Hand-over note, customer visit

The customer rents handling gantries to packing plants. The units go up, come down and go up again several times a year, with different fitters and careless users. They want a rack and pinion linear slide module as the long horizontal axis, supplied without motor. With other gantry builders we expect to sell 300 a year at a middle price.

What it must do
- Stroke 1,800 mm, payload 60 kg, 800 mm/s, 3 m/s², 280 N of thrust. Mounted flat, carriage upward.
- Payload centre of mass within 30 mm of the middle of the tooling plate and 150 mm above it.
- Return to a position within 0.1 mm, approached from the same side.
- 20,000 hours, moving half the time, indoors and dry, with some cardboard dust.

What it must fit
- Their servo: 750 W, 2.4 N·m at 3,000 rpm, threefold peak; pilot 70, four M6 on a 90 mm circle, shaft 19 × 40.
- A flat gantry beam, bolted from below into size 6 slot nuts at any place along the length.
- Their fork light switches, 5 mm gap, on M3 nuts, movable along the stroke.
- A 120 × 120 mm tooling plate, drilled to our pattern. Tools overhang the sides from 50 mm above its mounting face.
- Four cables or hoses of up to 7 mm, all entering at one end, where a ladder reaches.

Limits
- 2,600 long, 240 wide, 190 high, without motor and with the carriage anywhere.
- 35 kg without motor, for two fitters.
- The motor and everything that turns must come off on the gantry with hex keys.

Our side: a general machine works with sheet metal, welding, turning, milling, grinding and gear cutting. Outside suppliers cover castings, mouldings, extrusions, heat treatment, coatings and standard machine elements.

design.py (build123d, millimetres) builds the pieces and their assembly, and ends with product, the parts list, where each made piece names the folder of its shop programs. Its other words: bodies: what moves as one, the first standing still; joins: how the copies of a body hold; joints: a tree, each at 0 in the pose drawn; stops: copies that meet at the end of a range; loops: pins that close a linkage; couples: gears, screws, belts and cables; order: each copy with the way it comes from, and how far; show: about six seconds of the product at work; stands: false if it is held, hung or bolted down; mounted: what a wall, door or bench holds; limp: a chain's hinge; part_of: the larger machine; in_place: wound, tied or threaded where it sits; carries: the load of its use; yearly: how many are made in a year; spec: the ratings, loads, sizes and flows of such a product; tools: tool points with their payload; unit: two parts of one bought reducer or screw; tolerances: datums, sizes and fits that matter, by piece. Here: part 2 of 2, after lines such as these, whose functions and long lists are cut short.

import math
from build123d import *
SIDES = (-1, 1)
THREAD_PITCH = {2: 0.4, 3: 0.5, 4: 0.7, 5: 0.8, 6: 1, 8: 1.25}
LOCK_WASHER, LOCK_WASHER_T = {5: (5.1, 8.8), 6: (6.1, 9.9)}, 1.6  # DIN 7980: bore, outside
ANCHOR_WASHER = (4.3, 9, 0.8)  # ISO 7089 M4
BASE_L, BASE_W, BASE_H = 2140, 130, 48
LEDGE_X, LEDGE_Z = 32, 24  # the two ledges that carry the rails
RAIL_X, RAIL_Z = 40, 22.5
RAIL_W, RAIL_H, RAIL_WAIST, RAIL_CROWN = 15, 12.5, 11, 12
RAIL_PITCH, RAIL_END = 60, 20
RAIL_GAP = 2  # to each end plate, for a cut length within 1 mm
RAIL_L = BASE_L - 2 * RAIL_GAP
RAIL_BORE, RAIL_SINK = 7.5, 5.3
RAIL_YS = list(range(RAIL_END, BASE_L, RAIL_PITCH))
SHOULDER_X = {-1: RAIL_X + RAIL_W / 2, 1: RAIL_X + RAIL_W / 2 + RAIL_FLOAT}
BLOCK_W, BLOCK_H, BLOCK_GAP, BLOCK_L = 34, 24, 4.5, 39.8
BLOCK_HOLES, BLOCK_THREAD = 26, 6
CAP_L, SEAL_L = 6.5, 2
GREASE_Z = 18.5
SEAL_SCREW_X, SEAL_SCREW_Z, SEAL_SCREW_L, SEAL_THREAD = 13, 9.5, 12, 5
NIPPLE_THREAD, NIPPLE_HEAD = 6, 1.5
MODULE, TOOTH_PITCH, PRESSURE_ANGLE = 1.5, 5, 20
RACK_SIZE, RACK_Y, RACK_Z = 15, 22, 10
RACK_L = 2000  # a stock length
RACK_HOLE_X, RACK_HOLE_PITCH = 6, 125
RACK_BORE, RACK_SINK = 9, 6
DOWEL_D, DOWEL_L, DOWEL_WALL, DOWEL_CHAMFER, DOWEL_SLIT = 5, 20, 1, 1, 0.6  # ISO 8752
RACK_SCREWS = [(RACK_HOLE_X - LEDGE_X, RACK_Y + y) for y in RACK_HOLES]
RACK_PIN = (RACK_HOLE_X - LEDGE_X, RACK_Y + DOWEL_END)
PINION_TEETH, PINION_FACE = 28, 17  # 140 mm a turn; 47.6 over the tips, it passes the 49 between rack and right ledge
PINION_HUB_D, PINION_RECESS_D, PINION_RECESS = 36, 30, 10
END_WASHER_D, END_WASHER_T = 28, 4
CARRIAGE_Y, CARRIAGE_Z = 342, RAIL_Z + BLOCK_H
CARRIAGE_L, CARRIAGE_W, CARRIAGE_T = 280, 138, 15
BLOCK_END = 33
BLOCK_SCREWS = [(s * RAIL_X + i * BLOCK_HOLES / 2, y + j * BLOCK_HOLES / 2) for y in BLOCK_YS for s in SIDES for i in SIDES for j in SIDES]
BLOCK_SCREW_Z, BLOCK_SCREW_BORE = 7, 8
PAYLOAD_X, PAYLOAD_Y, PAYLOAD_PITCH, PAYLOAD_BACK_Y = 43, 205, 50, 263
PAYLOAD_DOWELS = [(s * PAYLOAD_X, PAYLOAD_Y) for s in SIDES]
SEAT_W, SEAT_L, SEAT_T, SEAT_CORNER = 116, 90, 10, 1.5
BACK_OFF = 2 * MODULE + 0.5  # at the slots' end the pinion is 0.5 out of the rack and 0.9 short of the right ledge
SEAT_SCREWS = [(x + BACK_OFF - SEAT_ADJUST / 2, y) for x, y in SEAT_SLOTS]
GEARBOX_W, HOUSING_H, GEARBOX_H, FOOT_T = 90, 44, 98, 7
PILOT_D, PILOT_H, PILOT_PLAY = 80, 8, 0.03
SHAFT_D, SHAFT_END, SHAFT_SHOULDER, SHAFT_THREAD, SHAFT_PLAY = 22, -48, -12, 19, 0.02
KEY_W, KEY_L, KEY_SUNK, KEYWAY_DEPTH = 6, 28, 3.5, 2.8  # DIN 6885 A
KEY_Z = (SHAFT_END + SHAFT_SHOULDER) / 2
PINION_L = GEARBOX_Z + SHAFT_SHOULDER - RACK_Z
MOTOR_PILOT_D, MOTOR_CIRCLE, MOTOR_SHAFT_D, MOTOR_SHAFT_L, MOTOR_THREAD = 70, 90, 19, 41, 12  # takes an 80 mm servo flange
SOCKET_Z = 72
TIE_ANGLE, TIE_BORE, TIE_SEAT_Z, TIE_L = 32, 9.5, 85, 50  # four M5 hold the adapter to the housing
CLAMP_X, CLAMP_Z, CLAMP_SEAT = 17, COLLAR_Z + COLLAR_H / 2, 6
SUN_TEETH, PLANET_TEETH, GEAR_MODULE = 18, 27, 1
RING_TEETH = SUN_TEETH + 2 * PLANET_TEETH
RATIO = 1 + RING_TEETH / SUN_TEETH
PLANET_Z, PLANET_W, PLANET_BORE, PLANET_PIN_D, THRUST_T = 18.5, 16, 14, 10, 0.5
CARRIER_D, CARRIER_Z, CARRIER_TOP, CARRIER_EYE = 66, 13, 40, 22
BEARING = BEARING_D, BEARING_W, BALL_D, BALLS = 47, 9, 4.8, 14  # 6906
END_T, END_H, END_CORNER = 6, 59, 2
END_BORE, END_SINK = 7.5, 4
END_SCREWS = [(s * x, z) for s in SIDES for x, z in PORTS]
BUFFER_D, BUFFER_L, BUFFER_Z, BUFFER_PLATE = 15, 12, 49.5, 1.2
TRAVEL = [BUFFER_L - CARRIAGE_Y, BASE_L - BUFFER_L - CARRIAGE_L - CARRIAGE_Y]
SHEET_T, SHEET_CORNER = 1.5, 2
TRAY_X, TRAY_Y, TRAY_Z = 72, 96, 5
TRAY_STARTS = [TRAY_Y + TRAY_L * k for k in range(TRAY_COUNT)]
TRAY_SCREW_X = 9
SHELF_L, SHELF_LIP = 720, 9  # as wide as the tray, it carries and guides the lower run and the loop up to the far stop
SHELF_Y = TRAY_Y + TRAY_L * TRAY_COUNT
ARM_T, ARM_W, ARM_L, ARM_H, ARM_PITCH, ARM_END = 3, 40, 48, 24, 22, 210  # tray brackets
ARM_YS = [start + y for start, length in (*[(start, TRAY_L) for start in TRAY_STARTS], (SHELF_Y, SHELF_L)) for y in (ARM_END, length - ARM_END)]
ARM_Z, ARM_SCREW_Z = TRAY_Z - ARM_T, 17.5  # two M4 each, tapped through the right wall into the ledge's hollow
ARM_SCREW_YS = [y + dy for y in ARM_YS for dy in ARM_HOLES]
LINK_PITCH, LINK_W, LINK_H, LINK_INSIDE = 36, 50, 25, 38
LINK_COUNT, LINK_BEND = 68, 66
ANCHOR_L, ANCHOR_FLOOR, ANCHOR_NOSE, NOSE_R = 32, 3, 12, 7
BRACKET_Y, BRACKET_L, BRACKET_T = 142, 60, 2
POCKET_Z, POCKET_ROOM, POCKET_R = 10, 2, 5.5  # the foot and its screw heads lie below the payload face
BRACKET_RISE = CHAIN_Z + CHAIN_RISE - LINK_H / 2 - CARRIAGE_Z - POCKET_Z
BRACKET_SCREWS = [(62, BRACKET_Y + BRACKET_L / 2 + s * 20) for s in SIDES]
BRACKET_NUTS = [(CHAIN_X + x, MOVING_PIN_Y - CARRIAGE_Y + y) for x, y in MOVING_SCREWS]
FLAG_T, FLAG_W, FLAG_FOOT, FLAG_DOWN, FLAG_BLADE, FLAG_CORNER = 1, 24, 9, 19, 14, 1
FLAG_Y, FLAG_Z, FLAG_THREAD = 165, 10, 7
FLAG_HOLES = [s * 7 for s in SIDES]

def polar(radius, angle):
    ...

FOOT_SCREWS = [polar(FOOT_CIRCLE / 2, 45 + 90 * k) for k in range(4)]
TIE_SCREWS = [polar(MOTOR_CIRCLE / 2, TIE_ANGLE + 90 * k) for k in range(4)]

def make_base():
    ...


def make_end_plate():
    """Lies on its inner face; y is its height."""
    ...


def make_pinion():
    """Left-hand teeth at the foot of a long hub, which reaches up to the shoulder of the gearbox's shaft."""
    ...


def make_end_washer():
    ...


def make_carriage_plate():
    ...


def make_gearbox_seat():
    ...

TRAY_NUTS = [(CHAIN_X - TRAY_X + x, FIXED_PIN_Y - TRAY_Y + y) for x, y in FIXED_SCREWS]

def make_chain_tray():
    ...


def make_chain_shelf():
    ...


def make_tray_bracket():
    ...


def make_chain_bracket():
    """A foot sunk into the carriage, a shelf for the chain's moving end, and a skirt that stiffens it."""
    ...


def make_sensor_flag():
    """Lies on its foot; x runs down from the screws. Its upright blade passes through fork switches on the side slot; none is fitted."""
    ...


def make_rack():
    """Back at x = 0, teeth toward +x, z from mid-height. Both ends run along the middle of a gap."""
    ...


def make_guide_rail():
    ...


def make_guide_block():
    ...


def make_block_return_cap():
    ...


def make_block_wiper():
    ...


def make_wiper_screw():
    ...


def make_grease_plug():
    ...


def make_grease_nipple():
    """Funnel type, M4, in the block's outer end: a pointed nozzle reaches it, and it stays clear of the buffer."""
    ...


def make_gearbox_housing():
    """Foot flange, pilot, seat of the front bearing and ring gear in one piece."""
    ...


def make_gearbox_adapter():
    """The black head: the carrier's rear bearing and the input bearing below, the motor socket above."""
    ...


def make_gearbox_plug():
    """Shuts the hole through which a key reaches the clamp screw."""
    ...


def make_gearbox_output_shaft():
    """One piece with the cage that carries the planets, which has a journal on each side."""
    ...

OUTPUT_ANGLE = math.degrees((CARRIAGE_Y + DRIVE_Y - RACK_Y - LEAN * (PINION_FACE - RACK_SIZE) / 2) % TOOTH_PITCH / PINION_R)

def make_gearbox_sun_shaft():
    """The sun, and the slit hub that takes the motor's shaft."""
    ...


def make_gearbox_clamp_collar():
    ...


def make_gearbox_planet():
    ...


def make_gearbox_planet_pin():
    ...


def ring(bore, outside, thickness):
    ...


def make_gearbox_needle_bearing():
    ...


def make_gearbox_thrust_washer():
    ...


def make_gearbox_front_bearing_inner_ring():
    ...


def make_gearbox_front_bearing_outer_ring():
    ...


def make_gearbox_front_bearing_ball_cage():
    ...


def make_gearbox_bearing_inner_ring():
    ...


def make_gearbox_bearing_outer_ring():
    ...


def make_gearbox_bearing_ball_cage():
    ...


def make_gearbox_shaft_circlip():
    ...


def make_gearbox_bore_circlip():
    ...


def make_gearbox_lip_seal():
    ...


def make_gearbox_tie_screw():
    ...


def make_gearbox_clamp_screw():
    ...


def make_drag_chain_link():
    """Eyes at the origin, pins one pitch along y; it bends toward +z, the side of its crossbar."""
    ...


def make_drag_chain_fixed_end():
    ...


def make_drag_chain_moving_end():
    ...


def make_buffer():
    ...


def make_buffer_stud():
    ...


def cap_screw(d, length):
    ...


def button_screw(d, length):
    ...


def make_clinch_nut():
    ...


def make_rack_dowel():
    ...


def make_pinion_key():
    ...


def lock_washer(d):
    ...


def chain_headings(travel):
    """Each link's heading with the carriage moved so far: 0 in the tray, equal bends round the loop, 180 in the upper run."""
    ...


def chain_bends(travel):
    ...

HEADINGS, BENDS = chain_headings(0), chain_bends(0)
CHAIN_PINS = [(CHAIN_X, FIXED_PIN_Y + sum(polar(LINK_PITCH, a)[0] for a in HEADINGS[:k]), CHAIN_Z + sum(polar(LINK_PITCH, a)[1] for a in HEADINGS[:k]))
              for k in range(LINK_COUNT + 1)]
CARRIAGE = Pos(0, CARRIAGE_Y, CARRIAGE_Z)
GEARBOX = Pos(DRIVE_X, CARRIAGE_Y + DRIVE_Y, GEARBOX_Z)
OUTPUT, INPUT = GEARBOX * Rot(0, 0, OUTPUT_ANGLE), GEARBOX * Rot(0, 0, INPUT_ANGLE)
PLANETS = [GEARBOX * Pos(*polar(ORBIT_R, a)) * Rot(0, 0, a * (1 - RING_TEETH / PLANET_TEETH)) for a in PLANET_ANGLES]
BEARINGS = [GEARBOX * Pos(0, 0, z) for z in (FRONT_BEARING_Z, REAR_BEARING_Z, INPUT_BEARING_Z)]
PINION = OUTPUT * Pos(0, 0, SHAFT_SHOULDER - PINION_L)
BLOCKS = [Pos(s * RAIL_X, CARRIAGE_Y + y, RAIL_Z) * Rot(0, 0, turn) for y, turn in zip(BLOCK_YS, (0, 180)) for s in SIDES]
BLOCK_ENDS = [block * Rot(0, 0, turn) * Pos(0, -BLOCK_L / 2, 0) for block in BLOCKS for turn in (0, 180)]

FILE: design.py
WIPER_FACES = [end * Pos(0, -CAP_L - SEAL_L, 0) * Rot(90, 0, 0) for end in BLOCK_ENDS]
ENDS = [Rot(90, 0, 0), Pos(0, BASE_L, 0) * Rot(0, 0, 180) * Rot(90, 0, 0)]
BUFFERS = [end * Pos(s * RAIL_X, BUFFER_Z) * Rot(180, 0, 0) for end in ENDS for s in SIDES]
TRAYS = [Pos(TRAY_X, y, TRAY_Z) for y in TRAY_STARTS]
ARMS = [Pos(BASE_W / 2, y, ARM_Z) for y in ARM_YS]
ANCHORS = [TRAYS[0] * Pos(x, y) for x, y in TRAY_NUTS] + [CARRIAGE * Pos(x, y, POCKET_Z + BRACKET_RISE - BRACKET_T) for x, y in BRACKET_NUTS]
ANCHOR_TOPS = [nut * Pos(0, 0, sheet + ANCHOR_FLOOR) for nut, sheet in zip(ANCHORS, (SHEET_T, SHEET_T, BRACKET_T, BRACKET_T))]
FLAG = CARRIAGE * Pos(-CARRIAGE_W / 2, FLAG_Y, FLAG_Z) * Rot(0, -90, 180)

if __name__ == "__main__":
    end_plate, rail, tray, tray_bracket = make_end_plate(), make_guide_rail(), make_chain_tray(), make_tray_bracket()
    block, return_cap, wiper, wiper_screw = make_guide_block(), make_block_return_cap(), make_block_wiper(), make_wiper_screw()
    grease_plug, grease_nipple, buffer, buffer_stud = make_grease_plug(), make_grease_nipple(), make_buffer(), make_buffer_stud()
    planet, planet_pin, needles, thrust_washer = make_gearbox_planet(), make_gearbox_planet_pin(), make_gearbox_needle_bearing(), make_gearbox_thrust_washer()
    inner_ring, outer_ring, ball_cage = make_gearbox_bearing_inner_ring(), make_gearbox_bearing_outer_ring(), make_gearbox_bearing_ball_cage()
    lip_seal, tie_screw, link = make_gearbox_lip_seal(), make_gearbox_tie_screw(), make_drag_chain_link()
    clinch_nut = make_clinch_nut()
    m4x8, m4x12, m4x16 = cap_screw(4, 8), cap_screw(4, 12), cap_screw(4, 16)
    m5x16, m5x20, m6x18 = cap_screw(5, 16), cap_screw(5, 20), cap_screw(6, 18)
    button_m3x5, button_m3x6, button_m4x8, button_m4x10 = button_screw(3, 5), button_screw(3, 6), button_screw(4, 8), button_screw(4, 10)
    washer_m4, spring_m5, spring_m6 = ring(*ANCHOR_WASHER), lock_washer(5), lock_washer(6)
    assembly = Compound(children=[
        Pos(0, 0, 0) * make_base(),  # Base-1
        *[end * end_plate for end in ENDS],  # End plate
        *[end * Pos(x, z, END_T - END_SINK) * m4x12 for end in ENDS for x, z in END_SCREWS],  # End plate screw
        *[place * buffer for place in BUFFERS],  # Buffer
        *[place * buffer_stud for place in BUFFERS],  # Buffer stud
        *[Pos(s * RAIL_X, RAIL_GAP, RAIL_Z) * rail for s in SIDES],  # Guide rail
        *[Pos(s * RAIL_X, y, RAIL_Z + RAIL_H - RAIL_SINK) * m4x16 for s in SIDES for y in RAIL_YS],  # Rail screw
        Pos(-LEDGE_X, RACK_Y, RACK_Z + RACK_SIZE / 2) * make_rack(),  # Rack-1
        *[Pos(x, y, RACK_Z + RACK_SIZE - RACK_SINK) * m5x16 for x, y in RACK_SCREWS],  # Rack screw
        Pos(*RACK_PIN, RACK_Z + RACK_SIZE) * make_rack_dowel(),  # Rack dowel-1
        *[place * block for place in BLOCKS],  # Guide block
        *[place * return_cap for place in BLOCK_ENDS],  # Block return cap
        *[place * Pos(0, -CAP_L, 0) * wiper for place in BLOCK_ENDS],  # Block wiper
        *[place * Pos(s * SEAL_SCREW_X, SEAL_SCREW_Z) * wiper_screw for place in WIPER_FACES for s in SIDES],  # Wiper screw
        *[place * Pos(0, GREASE_Z) * grease_plug for place in WIPER_FACES[1::2]],  # Grease plug
        *[place * Pos(0, GREASE_Z) * grease_nipple for place in WIPER_FACES[::2]],  # Grease nipple
        CARRIAGE * make_carriage_plate(),  # Carriage plate-1
        *[CARRIAGE * Pos(x, y, BLOCK_SCREW_Z) * m4x12 for x, y in BLOCK_SCREWS],  # Block screw
        GEARBOX * Pos(0, 0, -SEAT_T) * make_gearbox_seat(),  # Gearbox seat-1
        *[GEARBOX * Pos(x, y) * spring_m5 for x, y in SEAT_SCREWS],  # Seat lock washer
        *[GEARBOX * Pos(x, y, LOCK_WASHER_T) * m5x20 for x, y in SEAT_SCREWS],  # Seat screw
        *[GEARBOX * Pos(x, y, FOOT_T) * spring_m6 for x, y in FOOT_SCREWS],  # Flange lock washer
        *[GEARBOX * Pos(x, y, FOOT_T + LOCK_WASHER_T) * m6x18 for x, y in FOOT_SCREWS],  # Flange screw
        GEARBOX * make_gearbox_housing(),  # Gearbox housing-1
        GEARBOX * make_gearbox_adapter(),  # Gearbox adapter-1
        GEARBOX * Pos(-GEARBOX_W / 2, CLAMP_X, CLAMP_Z) * Rot(0, -90, 0) * make_gearbox_plug(),  # Gearbox plug-1
        *[GEARBOX * Pos(x, y, TIE_SEAT_Z) * tie_screw for x, y in TIE_SCREWS],  # Gearbox tie screw
        *[GEARBOX * place * lip_seal for place in (Pos(0, 0, -PILOT_H), Pos(0, 0, SOCKET_Z) * Rot(180, 0, 0))],  # Gearbox lip seal
        BEARINGS[0] * make_gearbox_front_bearing_outer_ring(),  # Gearbox front bearing outer ring-1
        BEARINGS[0] * make_gearbox_front_bearing_ball_cage(),  # Gearbox front bearing ball cage-1
        BEARINGS[0] * make_gearbox_front_bearing_inner_ring(),  # Gearbox front bearing inner ring-1
        *[place * outer_ring for place in BEARINGS[1:]],  # Gearbox bearing outer ring
        *[place * ball_cage for place in BEARINGS[1:]],  # Gearbox bearing ball cage
        *[place * inner_ring for place in BEARINGS[1:]],  # Gearbox bearing inner ring
        BEARINGS[2] * Pos(0, 0, BEARING_W) * make_gearbox_bore_circlip(),  # Gearbox bore circlip-1
        BEARINGS[2] * Rot(180, 0, 0) * make_gearbox_shaft_circlip(),  # Gearbox shaft circlip-1
        OUTPUT * make_gearbox_output_shaft(),  # Gearbox output shaft-1
        *[place * Pos(0, 0, CARRIER_Z) * planet_pin for place in PLANETS],  # Gearbox planet pin
        *[place * Pos(0, 0, PLANET_Z + PLANET_W / 2) * Rot(turn, 0, 0) * Pos(0, 0, -PLANET_W / 2 - THRUST_T) * thrust_washer for place in PLANETS for turn in (0, 180)],  # Gearbox thrust washer
        *[place * Pos(0, 0, PLANET_Z) * needles for place in PLANETS],  # Gearbox needle bearing
        *[place * Pos(0, 0, PLANET_Z) * planet for place in PLANETS],  # Gearbox planet
        INPUT * make_gearbox_sun_shaft(),  # Gearbox sun shaft-1
        INPUT * Pos(0, 0, CLAMP_Z) * make_gearbox_clamp_collar(),  # Gearbox clamp collar-1
        INPUT * Pos(CLAMP_X, CLAMP_SEAT, CLAMP_Z) * Rot(-90, 0, 0) * make_gearbox_clamp_screw(),  # Gearbox clamp screw-1
        OUTPUT * Pos(SHAFT_D / 2 - KEY_SUNK, 0, KEY_Z) * Rot(0, 90, 0) * make_pinion_key(),  # Pinion key-1
        PINION * make_pinion(),  # Pinion-1
        PINION * Pos(0, 0, PINION_RECESS - END_WASHER_T) * make_end_washer(),  # End washer-1
        PINION * Pos(0, 0, PINION_RECESS - END_WASHER_T) * Rot(180, 0, 0) * button_screw(8, 20),  # Pinion screw, thread lock-1
        FLAG * make_sensor_flag(),  # Sensor flag-1
        *[FLAG * Pos(0, y, FLAG_T) * button_m3x6 for y in FLAG_HOLES],  # Flag screw
        *[place * tray_bracket for place in ARMS],  # Tray bracket
        *[Pos(BASE_W / 2 + ARM_T, y, ARM_SCREW_Z) * Rot(0, 90, 0) * button_m4x10 for y in ARM_SCREW_YS],  # Tray bracket screw
        *[place * tray for place in TRAYS],  # Chain tray
        Pos(TRAY_X, SHELF_Y, TRAY_Z) * make_chain_shelf(),  # Chain shelf-1
        *[Pos(TRAY_X + TRAY_SCREW_X, y, TRAY_Z + SHEET_T) * button_m3x5 for y in ARM_SCREW_YS],  # Tray screw
        CARRIAGE * Pos(0, BRACKET_Y, POCKET_Z) * make_chain_bracket(),  # Chain bracket-1
        *[CARRIAGE * Pos(x, y, POCKET_Z + BRACKET_T) * button_m4x8 for x, y in BRACKET_SCREWS],  # Bracket screw
        *[place * Rot(180, 0, 0) * clinch_nut for place in ANCHORS],  # Clinch nut
        *[place * washer_m4 for place in ANCHOR_TOPS],  # Anchor washer
        *[place * Pos(0, 0, ANCHOR_WASHER[2]) * m4x8 for place in ANCHOR_TOPS],  # Anchor screw
        Pos(CHAIN_PINS[0]) * make_drag_chain_fixed_end(),  # Drag chain fixed end-1
        *[Pos(pin) * Rot(heading, 0, 0) * link for pin, heading in zip(CHAIN_PINS, HEADINGS)],  # Drag chain link
        Pos(CHAIN_PINS[-1]) * make_drag_chain_moving_end(),  # Drag chain moving end-1
    ])


# ---------------------------------------------------------------- product

def copies(name, last, first=1):
    return [f"{name}-{k}" for k in range(first, last + 1)]


def put(names, way, travel):
    return {"put": [names] if isinstance(names, str) else names, "from": way, "travel": travel}


def tapped(d, start, end):
    return {"male": False, "d": d, "pitch": THREAD_PITCH[d], "from": start, "to": end}


def shank(d, length):
    return {**tapped(d, [0, 0, 0], [0, 0, -length]), "male": True}


def stroke(start, end):
    def clock(run):
        ramp = SPEED ** 2 / (2 * ACCELERATION)
        return math.sqrt(2 * min(run, ramp) / ACCELERATION) + max(run - ramp, 0) / SPEED

    length = abs(end - start)
    count = math.ceil(length / (LINK_PITCH / 2))
    runs = [length * k / count for k in range(count + 1)]
    times = [clock(run) if run < length / 2 else 2 * clock(length / 2) - clock(length - run) for run in runs]
    for run, before, now in zip(runs[1:], times, times[1:]):
        travel = start + math.copysign(run, end - start)
        bends = chain_bends(travel)
        yield {"move": {"input": travel * 360 * RATIO / LEAD, **{f"link {k}": bends[k - 1] - BENDS[k - 1] for k in ROLLING}}, "seconds": now - before, "steady": True}


def block_parts(k):
    return [f"Guide block-{k}", *copies("Block return cap", 2 * k, 2 * k - 1), *copies("Block wiper", 2 * k, 2 * k - 1),
            *copies("Wiper screw", 4 * k, 4 * k - 3), f"Grease plug-{k}", f"Grease nipple-{k}"]


ABOVE, BELOW, LEFT, RIGHT, NEAR, FAR = [0, 0, 1], [0, 0, -1], [-1, 0, 0], [1, 0, 0], [0, -1, 0], [0, 1, 0]
GEARBOX_UNIT = "planetary gearbox AB090, 5:1, keyed shaft 22, for a motor with pilot 70 and shaft 19"
RACK_UNIT = f"helical rack, module {MODULE}, right hand, {RACK_SIZE} x {RACK_SIZE} x {RACK_L}, drilled, quenched and tempered, DIN 3962 quality 8"
BLOCK_UNIT = "profile rail carriage 15, low, EGH15CA, 7.8 kN"
CHAIN_UNIT = "drag chain 50 x 25, pitch 36, half closed, 68 links with end pieces"
BUFFER_UNIT = "rubber stop buffer 15 x 12, one stud M4 x 6"

TROLLEY = ["Carriage plate-1", *[name for k in (1, 2, 3, 4) for name in block_parts(k)], *copies("Block screw", 16)]
GEARBOX_CASE = ["Gearbox housing-1", "Gearbox adapter-1", "Gearbox plug-1", *copies("Gearbox tie screw", 4), *copies("Gearbox lip seal", 2),
                "Gearbox front bearing outer ring-1", "Gearbox front bearing ball cage-1",
                *copies("Gearbox bearing outer ring", 2), *copies("Gearbox bearing ball cage", 2), "Gearbox bore circlip-1"]
GEARBOX_OUTPUT = ["Gearbox output shaft-1", "Gearbox front bearing inner ring-1", "Gearbox bearing inner ring-1",
                  *copies("Gearbox planet pin", 3), *copies("Gearbox thrust washer", 6)]
GEARBOX_INPUT = ["Gearbox sun shaft-1", "Gearbox bearing inner ring-2", "Gearbox shaft circlip-1", "Gearbox clamp collar-1", "Gearbox clamp screw-1"]
GEARBOX_PLANETS = {f"planet {k}": [f"Gearbox planet-{k}", f"Gearbox needle bearing-{k}"] for k in (1, 2, 3)}

ROLLING = range(chain_headings(TRAVEL[0]).count(0) + 1, LINK_COUNT - chain_headings(TRAVEL[1]).count(180) + 1)
PAYLOAD_KG, SPEED, ACCELERATION, THRUST = 60, 800, 3000, 280  # kg, mm/s, mm/s2, N
LEAD = PINION_TEETH * TOOTH_PITCH

product = {
    "name": "Rack and pinion linear slide module",
    "yearly": 300,
    "pieces": {
        "Base": {"folder": "base", "material": "aluminium 6063-T6", "finish": "anodised aluminium"},
        "End plate": {"folder": "end_plate", "material": "aluminium 6061-T6", "finish": "anodised aluminium"},
        "Carriage plate": {"folder": "carriage_plate", "material": "aluminium 6061-T6", "finish": "anodised aluminium"},
        "Gearbox seat": {"folder": "gearbox_seat", "material": "aluminium 6061-T6", "finish": "anodised aluminium"},
        "Pinion": {"folder": "pinion", "material": "case-hardening steel 16MnCr5", "finish": "blackened steel"},
        "End washer": {"folder": "end_washer", "material": "structural steel S355", "finish": "blackened steel"},
        # the paint of these four is a powder coat
        "Chain tray": {"folder": "chain_tray", "material": "steel DC01", "finish": "#3a3836 paint"},
        "Chain shelf": {"folder": "chain_shelf", "material": "steel DC01", "finish": "#3a3836 paint"},
        "Tray bracket": {"folder": "tray_bracket", "material": "structural steel S355", "finish": "#3a3836 paint"},
        "Chain bracket": {"folder": "chain_bracket", "material": "structural steel S355", "finish": "#3a3836 paint"},
        "Sensor flag": {"folder": "sensor_flag", "material": "stainless steel 304", "finish": "stainless steel"},
        # it comes straightened, its teeth cut after tempering to within 0.04 of its back; the flanks see 390 MPa at the servo's rated torque
        "Rack": {"bought": RACK_UNIT, "material": "steel C45", "finish": "blackened steel", "grams": 3080},
        "Guide rail": {"bought": f"profile rail 15, low, EGR15U, {RAIL_L} long", "material": "bearing steel", "finish": "ground steel", "grams": 2680},
        "Guide block": {"bought": BLOCK_UNIT, "material": "bearing steel", "finish": "ground steel", "grams": 140,
                        "threads": [tapped(4, [i * BLOCK_HOLES / 2, j * BLOCK_HOLES / 2, BLOCK_H], [i * BLOCK_HOLES / 2, j * BLOCK_HOLES / 2, BLOCK_H - BLOCK_THREAD])
                                    for i in SIDES for j in SIDES]
                        + [tapped(2, [i * SEAL_SCREW_X, j * BLOCK_L / 2, SEAL_SCREW_Z], [i * SEAL_SCREW_X, j * (BLOCK_L / 2 - SEAL_THREAD), SEAL_SCREW_Z])
                           for i in SIDES for j in SIDES]},
        "Block return cap": {"bought": BLOCK_UNIT, "material": "acetal (POM)", "finish": "#12683c plastic", "grams": 4,
                             "threads": [tapped(4, [0, -CAP_L, GREASE_Z], [0, 0, GREASE_Z])]},
        "Block wiper": {"bought": BLOCK_UNIT, "material": "rubber NBR", "finish": "#e0182c plastic", "grams": 1.5},
        "Wiper screw": {"bought": BLOCK_UNIT, "material": "steel", "finish": "blackened steel", "grams": 0.2, "threads": [shank(2, SEAL_SCREW_L)]},
        "Grease plug": {"bought": BLOCK_UNIT, "material": "steel", "finish": "blackened steel", "grams": 0.5, "threads": [shank(4, NIPPLE_THREAD)]},
        "Grease nipple": {"bought": BLOCK_UNIT, "material": "steel", "finish": "blackened steel", "grams": 0.75, "threads": [shank(4, NIPPLE_THREAD)]},
        "Gearbox housing": {"bought": GEARBOX_UNIT, "material": "alloy steel 42CrMo4", "finish": "#e6e8e6 paint", "grams": 1340},
        "Gearbox adapter": {"bought": GEARBOX_UNIT, "material": "aluminium", "finish": "black paint", "inside": "aluminium", "grams": 730,
                            "threads": [tapped(6, [*polar(MOTOR_CIRCLE / 2, a), GEARBOX_H], [*polar(MOTOR_CIRCLE / 2, a), GEARBOX_H - MOTOR_THREAD]) for a in range(45, 360, 90)]},
        "Gearbox plug": {"bought": GEARBOX_UNIT, "material": "LDPE", "finish": "black plastic", "grams": 0.6},
        "Gearbox tie screw": {"bought": GEARBOX_UNIT, "material": "steel", "finish": "blackened steel", "grams": 10},
        "Gearbox lip seal": {"bought": GEARBOX_UNIT, "material": "rubber NBR", "finish": "black rubber", "grams": 6},
        "Gearbox front bearing outer ring": {"bought": GEARBOX_UNIT, "material": "bearing steel", "finish": "ground steel", "grams": 56},
        "Gearbox front bearing ball cage": {"bought": GEARBOX_UNIT, "material": "bearing steel", "finish": "ground steel", "grams": 17},
        "Gearbox front bearing inner ring": {"bought": GEARBOX_UNIT, "material": "bearing steel", "finish": "ground steel", "grams": 37},
        "Gearbox bore circlip": {"bought": GEARBOX_UNIT, "material": "spring steel", "finish": "blackened steel", "grams": 6.5},
        "Gearbox shaft circlip": {"bought": GEARBOX_UNIT, "material": "spring steel", "finish": "blackened steel", "grams": 3.3},
        "Gearbox bearing outer ring": {"bought": GEARBOX_UNIT, "material": "bearing steel", "finish": "ground steel", "grams": 24},
        "Gearbox bearing ball cage": {"bought": GEARBOX_UNIT, "material": "bearing steel", "finish": "ground steel", "grams": 7},
        "Gearbox bearing inner ring": {"bought": GEARBOX_UNIT, "material": "bearing steel", "finish": "ground steel", "grams": 17},
        "Gearbox output shaft": {"bought": GEARBOX_UNIT, "material": "alloy steel 42CrMo4", "finish": "ground steel", "grams": 645,
                                 "threads": [tapped(8, [0, 0, SHAFT_END], [0, 0, SHAFT_END + SHAFT_THREAD])]},
        "Gearbox planet pin": {"bought": GEARBOX_UNIT, "material": "bearing steel", "finish": "ground steel", "grams": 17},
        "Gearbox thrust washer": {"bought": GEARBOX_UNIT, "material": "phosphor bronze", "finish": "bronze", "grams": 0.7},
        "Gearbox needle bearing": {"bought": GEARBOX_UNIT, "material": "bearing steel", "finish": "ground steel", "grams": 6},
        "Gearbox planet": {"bought": GEARBOX_UNIT, "material": "case-hardening steel 16MnCr5", "finish": "ground steel", "grams": 52},
        "Gearbox sun shaft": {"bought": GEARBOX_UNIT, "material": "case-hardening steel 16MnCr5", "finish": "ground steel", "grams": 165},
        "Gearbox clamp collar": {"bought": GEARBOX_UNIT, "material": "steel", "finish": "steel", "grams": 120},
        "Gearbox clamp screw": {"bought": GEARBOX_UNIT, "material": "steel", "finish": "blackened steel", "grams": 4},
        "Drag chain link": {"bought": CHAIN_UNIT, "material": "PA6-GF30", "finish": "black plastic", "grams": 19},
        "Drag chain fixed end": {"bought": CHAIN_UNIT, "material": "PA6-GF30", "finish": "black plastic", "grams": 15},
        "Drag chain moving end": {"bought": CHAIN_UNIT, "material": "PA6-GF30", "finish": "black plastic", "grams": 15},
        "Buffer": {"bought": BUFFER_UNIT, "material": "rubber NBR", "finish": "black rubber", "grams": 2.3},
        "Buffer stud": {"bought": BUFFER_UNIT, "material": "steel", "finish": "blackened steel", "grams": 2.2, "threads": [shank(4, END_T)]},
        "End plate screw": {"bought": "ISO4762 M4x12", "finish": "stainless steel"},
        "Rail screw": {"bought": "ISO4762 M4x16", "finish": "blackened steel"},
        "Rack screw": {"bought": "ISO4762 M5x16", "finish": "blackened steel"},
        "Rack dowel": {"bought": "slotted spring pin ISO 8752 5 x 20, heavy duty, 17.54 kN", "material": "spring steel", "finish": "blackened steel", "grams": 1.8},
        "Block screw": {"bought": "ISO4762 M4x12", "finish": "blackened steel"},
        "Seat screw": {"bought": "ISO4762 M5x20", "finish": "stainless steel"},
        "Seat lock washer": {"bought": "spring lock washer M5, DIN 7980, 5.1 x 8.8 x 1.6", "material": "spring steel", "finish": "zinc steel", "grams": 0.4},
        "Flange screw": {"bought": "ISO4762 M6x18", "finish": "stainless steel"},
        "Flange lock washer": {"bought": "spring lock washer M6, DIN 7980, 6.1 x 9.9 x 1.6", "material": "spring steel", "finish": "zinc steel", "grams": 0.6},
        "Pinion key": {"bought": "parallel key DIN6885 A 6 x 6 x 28, steel C45", "material": "steel C45", "finish": "steel", "grams": 7.5},
        "Pinion screw, thread lock": {"bought": "ISO7380 M8x20", "finish": "blackened steel"},
        # the buffers' studs and the short screws from here on go in with medium thread lock
        "Flag screw": {"bought": "ISO7380 M3x6", "finish": "stainless steel"},
        "Tray bracket screw": {"bought": "ISO7380 M4x10", "finish": "stainless steel"},
        "Tray screw": {"bought": "ISO7380 M3x5", "finish": "blackened steel"},
        "Bracket screw": {"bought": "ISO7380 M4x8", "finish": "stainless steel"},
        "Clinch nut": {"bought": "CLINCH M4"},
        "Anchor washer": {"bought": "ISO7089 M4"},
        "Anchor screw": {"bought": "ISO4762 M4x8", "finish": "stainless steel"},
    },
    "bodies": {
        "base": ["Base-1"],
        "carriage": [*TROLLEY, "Gearbox seat-1", *copies("Seat lock washer", 4), *copies("Seat screw", 4),
                     *GEARBOX_CASE, *copies("Flange lock washer", 4), *copies("Flange screw", 4), "Sensor flag-1", *copies("Flag screw", 2),
                     "Chain bracket-1", *copies("Bracket screw", 2), *copies("Clinch nut", 4, 3), *copies("Anchor washer", 4, 3), *copies("Anchor screw", 4, 3),
                     "Drag chain moving end-1", *copies("Drag chain link", LINK_COUNT, ROLLING[-1] + 1)],
        "pinion": ["Pinion-1", "Pinion key-1", "End washer-1", "Pinion screw, thread lock-1", *GEARBOX_OUTPUT],
        "input": GEARBOX_INPUT,
        **GEARBOX_PLANETS,
        **{f"link {k}": [f"Drag chain link-{k}"] for k in ROLLING},
    },
    "joins": [
        ["Rack dowel-1", "Base-1", "press"], ["Rack dowel-1", "Rack-1", "press"],
        # a clinch nut holds by the sheet that is pressed into its groove
        *[[f"Clinch nut-{k}", sheet, "press"] for k, sheet in enumerate(["Chain tray-1"] * 2 + ["Chain bracket-1"] * 2, 1)],
    ],
    "joints": [
        {"name": "travel", "type": "slide", "on": "base", "moves": "carriage", "at": BLOCKS[0].position + Vector(0, 0, RAIL_H / 2), "axis": FAR, "range": TRAVEL},
        {"name": "pinion", "type": "hinge", "on": "carriage", "moves": "pinion", "at": GEARBOX.position, "axis": ABOVE},
        {"name": "input", "type": "hinge", "on": "carriage", "moves": "input", "at": BEARINGS[2].position, "axis": ABOVE},
        *[{"name": name, "type": "hinge", "on": "pinion", "moves": name, "at": place.position + Vector(0, 0, PLANET_Z), "axis": ABOVE}
          for name, place in zip(GEARBOX_PLANETS, PLANETS)],
        *[{"name": f"link {k}", "type": "hinge", "on": f"link {k - 1}" if k > ROLLING[0] else "base", "moves": f"link {k}", "at": CHAIN_PINS[k - 1], "axis": RIGHT,
           "range": [-BENDS[k - 1], LINK_BEND - BENDS[k - 1]], "limp": True} for k in ROLLING],
    ],
    "loops": [{"between": [f"link {ROLLING[-1]}", "carriage"], "at": CHAIN_PINS[ROLLING[-1]], "axis": RIGHT}],
    # Two buffers at each end bear the motor's thrust, but not the 23 J of a loaded carriage at full speed: the controller must brake first.
    # A quick stop at the servo's peak torque takes 17 mm; a limit switch at the end of the 1800 stroke lies 18 before the buffers.
    "stops": [{"joint": "travel", "at": TRAVEL[0], "between": ["Carriage plate-1", "Buffer-1"]},
              {"joint": "travel", "at": TRAVEL[1], "between": ["Carriage plate-1", "Buffer-3"]}],
    "couples": [
        {"follows": "pinion", "drive": "input", "ratio": 1 / RATIO, "between": ["Gearbox output shaft-1", "Gearbox sun shaft-1"], "unit": True},
        {"follows": "travel", "drive": "pinion", "ratio": LEAD / 360, "between": ["Rack-1", "Pinion-1"]},
        *[{"follows": name, "drive": "pinion", "ratio": -RING_TEETH / PLANET_TEETH, "between": [parts[0], "Gearbox output shaft-1"], "unit": True}
          for name, parts in GEARBOX_PLANETS.items()],
    ],
    # No motor, switch or cable is fitted, so there are no drives: the carriage rolls freely until a motor is clamped into the input hub.
    "tools": [{"on": "Carriage plate-1", "at": [0, CARRIAGE_Y + PAYLOAD_Y, CARRIAGE_Z + CARRIAGE_T], "payload_kg": PAYLOAD_KG}],
    "tolerances": {
        # Seats and shoulders are finished by one cutter in one set-up, and gauged along their whole length from the master rail's, with the
        # base clamped flat. The backlash is set at the tightest place, so what they and the rack stray can only open it, by about 0.1.
        "Base": {"general": "ISO 2768-mK", "datums": [[-RAIL_X, RAIL_PITCH, RAIL_Z], [-SHOULDER_X[-1], RAIL_PITCH, (RAIL_Z + LEDGE_Z) / 2]],
                 "features": [{"at": [RAIL_X, RAIL_PITCH, RAIL_Z], "place": 0.03},
                              {"at": [-LEDGE_X, RAIL_PITCH, (RACK_Z + RAIL_Z) / 2], "place": 0.02},
                              {"at": [RACK_PIN[0], RACK_HOLE_PITCH, RACK_Z], "place": 0.05},
                              {"at": [*RACK_PIN, RACK_Z - 2], "d": DOWEL_D, "size": "H12", "position": 0.1},
                              *[{"at": [x, y, RACK_Z - 2], "d": 5, "position": 0.2} for x, y in RACK_SCREWS],
                              *[{"at": [s * RAIL_X, y, RAIL_Z - 2], "d": 4, "position": 0.3} for s in SIDES for y in RAIL_YS]]},
        "Carriage plate": {"general": "ISO 2768-mK", "datums": [[0, BLOCK_END, 0]],
                           "features": [{"at": [x, y, CARRIAGE_T / 2], "size": "H7", "position": 0.05} for x, y in PAYLOAD_DOWELS]},
        "Gearbox seat": {"general": "ISO 2768-mK", "datums": [[(PILOT_D + SEAT_W) / 4, 0, 0]], "features": [{"at": [0, 0, SEAT_T / 2], "size": "H7"}]},
        "Pinion": {"features": [{"at": [0, 0, PINION_L / 2], "d": SHAFT_D, "size": "H7", "ra": 0.8}]},
    },
    "part_of": "gantry robot",
    "stands": False,
    "mounted": ["Base-1"],  # by hammer nuts in the two slots of its underside
    "carries": [{"on": ["Carriage plate-1"], "newtons": 10 * PAYLOAD_KG}],

    "order": [
        {"put": ["Base-1"]},
        put(copies("Guide rail", 2), ABOVE, 40),
        put(copies("Rail screw", 2 * len(RAIL_YS)), ABOVE, 50),
        put("Rack-1", ABOVE, 50),
        put("Rack dowel-1", ABOVE, 50),
        put(copies("Rack screw", len(RACK_SCREWS)), ABOVE, 50),
        *[put(block_parts(k), NEAR, CARRIAGE_Y + CARRIAGE_L + 10) for k in (4, 3, 2, 1)],
        put("Carriage plate-1", ABOVE, 30),
        put(copies("Block screw", 16), ABOVE, 30),
        {"group": "drive", "steps": [
            {"put": [*GEARBOX_CASE, *GEARBOX_OUTPUT, *GEARBOX_INPUT, *sum(GEARBOX_PLANETS.values(), [])]},
            put("Gearbox seat-1", BELOW, 60),
            *[{"put": [f"{name}-{k}"], "path": [[0, 0, 20], [x, y, 0]]} for k, (x, y) in enumerate(FOOT_SCREWS, 1) for name in ("Flange lock washer", "Flange screw")],
            put("Pinion key-1", [*polar(1, OUTPUT_ANGLE), 0], 70),
            put("Pinion-1", BELOW, 50),
            put("End washer-1", BELOW, 20),
            put("Pinion screw, thread lock-1", BELOW, 40)]},
        # the drive is lowered clear of the rack, then slid along the carriage's step into mesh
        {"put": ["@drive"], "path": [[BACK_OFF, 0, 0], [0, 0, 80]]},
        put(copies("Seat lock washer", 4), ABOVE, 110),
        put(copies("Seat screw", 4), ABOVE, 130),
        *[step for k, way, inward in ((1, NEAR, FAR), (2, FAR, NEAR)) for step in (
            {"group": f"end {k}", "steps": [{"put": [f"End plate-{k}"]}, *[put([f"Buffer stud-{n}", f"Buffer-{n}"], inward, 20) for n in (2 * k - 1, 2 * k)]]},
            put(f"@end {k}", way, 30),
            put(copies("End plate screw", 4 * k, 4 * k - 3), way, 30))],
        put("Sensor flag-1", LEFT, 20),
        put(copies("Flag screw", 2), LEFT, 20),
        put(copies("Tray bracket", len(ARMS)), RIGHT, 30),
        put(copies("Tray bracket screw", len(ARM_SCREW_YS)), RIGHT, 80),
        {"group": "tray", "steps": [{"put": ["Chain tray-1"]}, put(copies("Clinch nut", 2), BELOW, 10)]},
        put("@tray", ABOVE, 60),
        put("Chain tray-2", ABOVE, 60),
        put("Chain shelf-1", ABOVE, 60),
        put(copies("Tray screw", len(ARM_SCREW_YS)), ABOVE, 60),
        # the chain comes with its cheeks already sprung over the pins
        {"group": "chain", "steps": [{"put": ["Drag chain fixed end-1", *copies("Drag chain link", LINK_COUNT)[1::2]]},
                                     {"put": [*copies("Drag chain link", LINK_COUNT)[::2], "Drag chain moving end-1"], "in_place": "opened"}]},
        put("@chain", ABOVE, 170),
        {"group": "bracket", "steps": [{"put": ["Chain bracket-1"]}, put(copies("Clinch nut", 4, 3), BELOW, 30)]},
        put("@bracket", RIGHT, 100),
        put(copies("Bracket screw", 2), ABOVE, 110),
        put(copies("Anchor washer", 4), ABOVE, 100),
        put(copies("Anchor screw", 4), ABOVE, 100),
    ],
    "show": [*stroke(0, TRAVEL[1]), *stroke(TRAVEL[1], TRAVEL[0]), *stroke(TRAVEL[0], 0)],
    "spec": {
        "size": [None, END_T + SHELF_Y + SHELF_L, None],  # with the shelf, which the chain's loop never leaves
        "grams": 29000,
        "mates": [["Gearbox adapter-1", f"PCD {MOTOR_CIRCLE}"]],
        "work": [{"drive": "input", "by": "motor", "out": "travel", "travel": LEAD / RATIO, "newtons": THRUST, "rated": 2400}],  # one turn of a 750 W servo such as the socket takes
        "rpm": 60 * SPEED * RATIO / LEAD,
    },
}
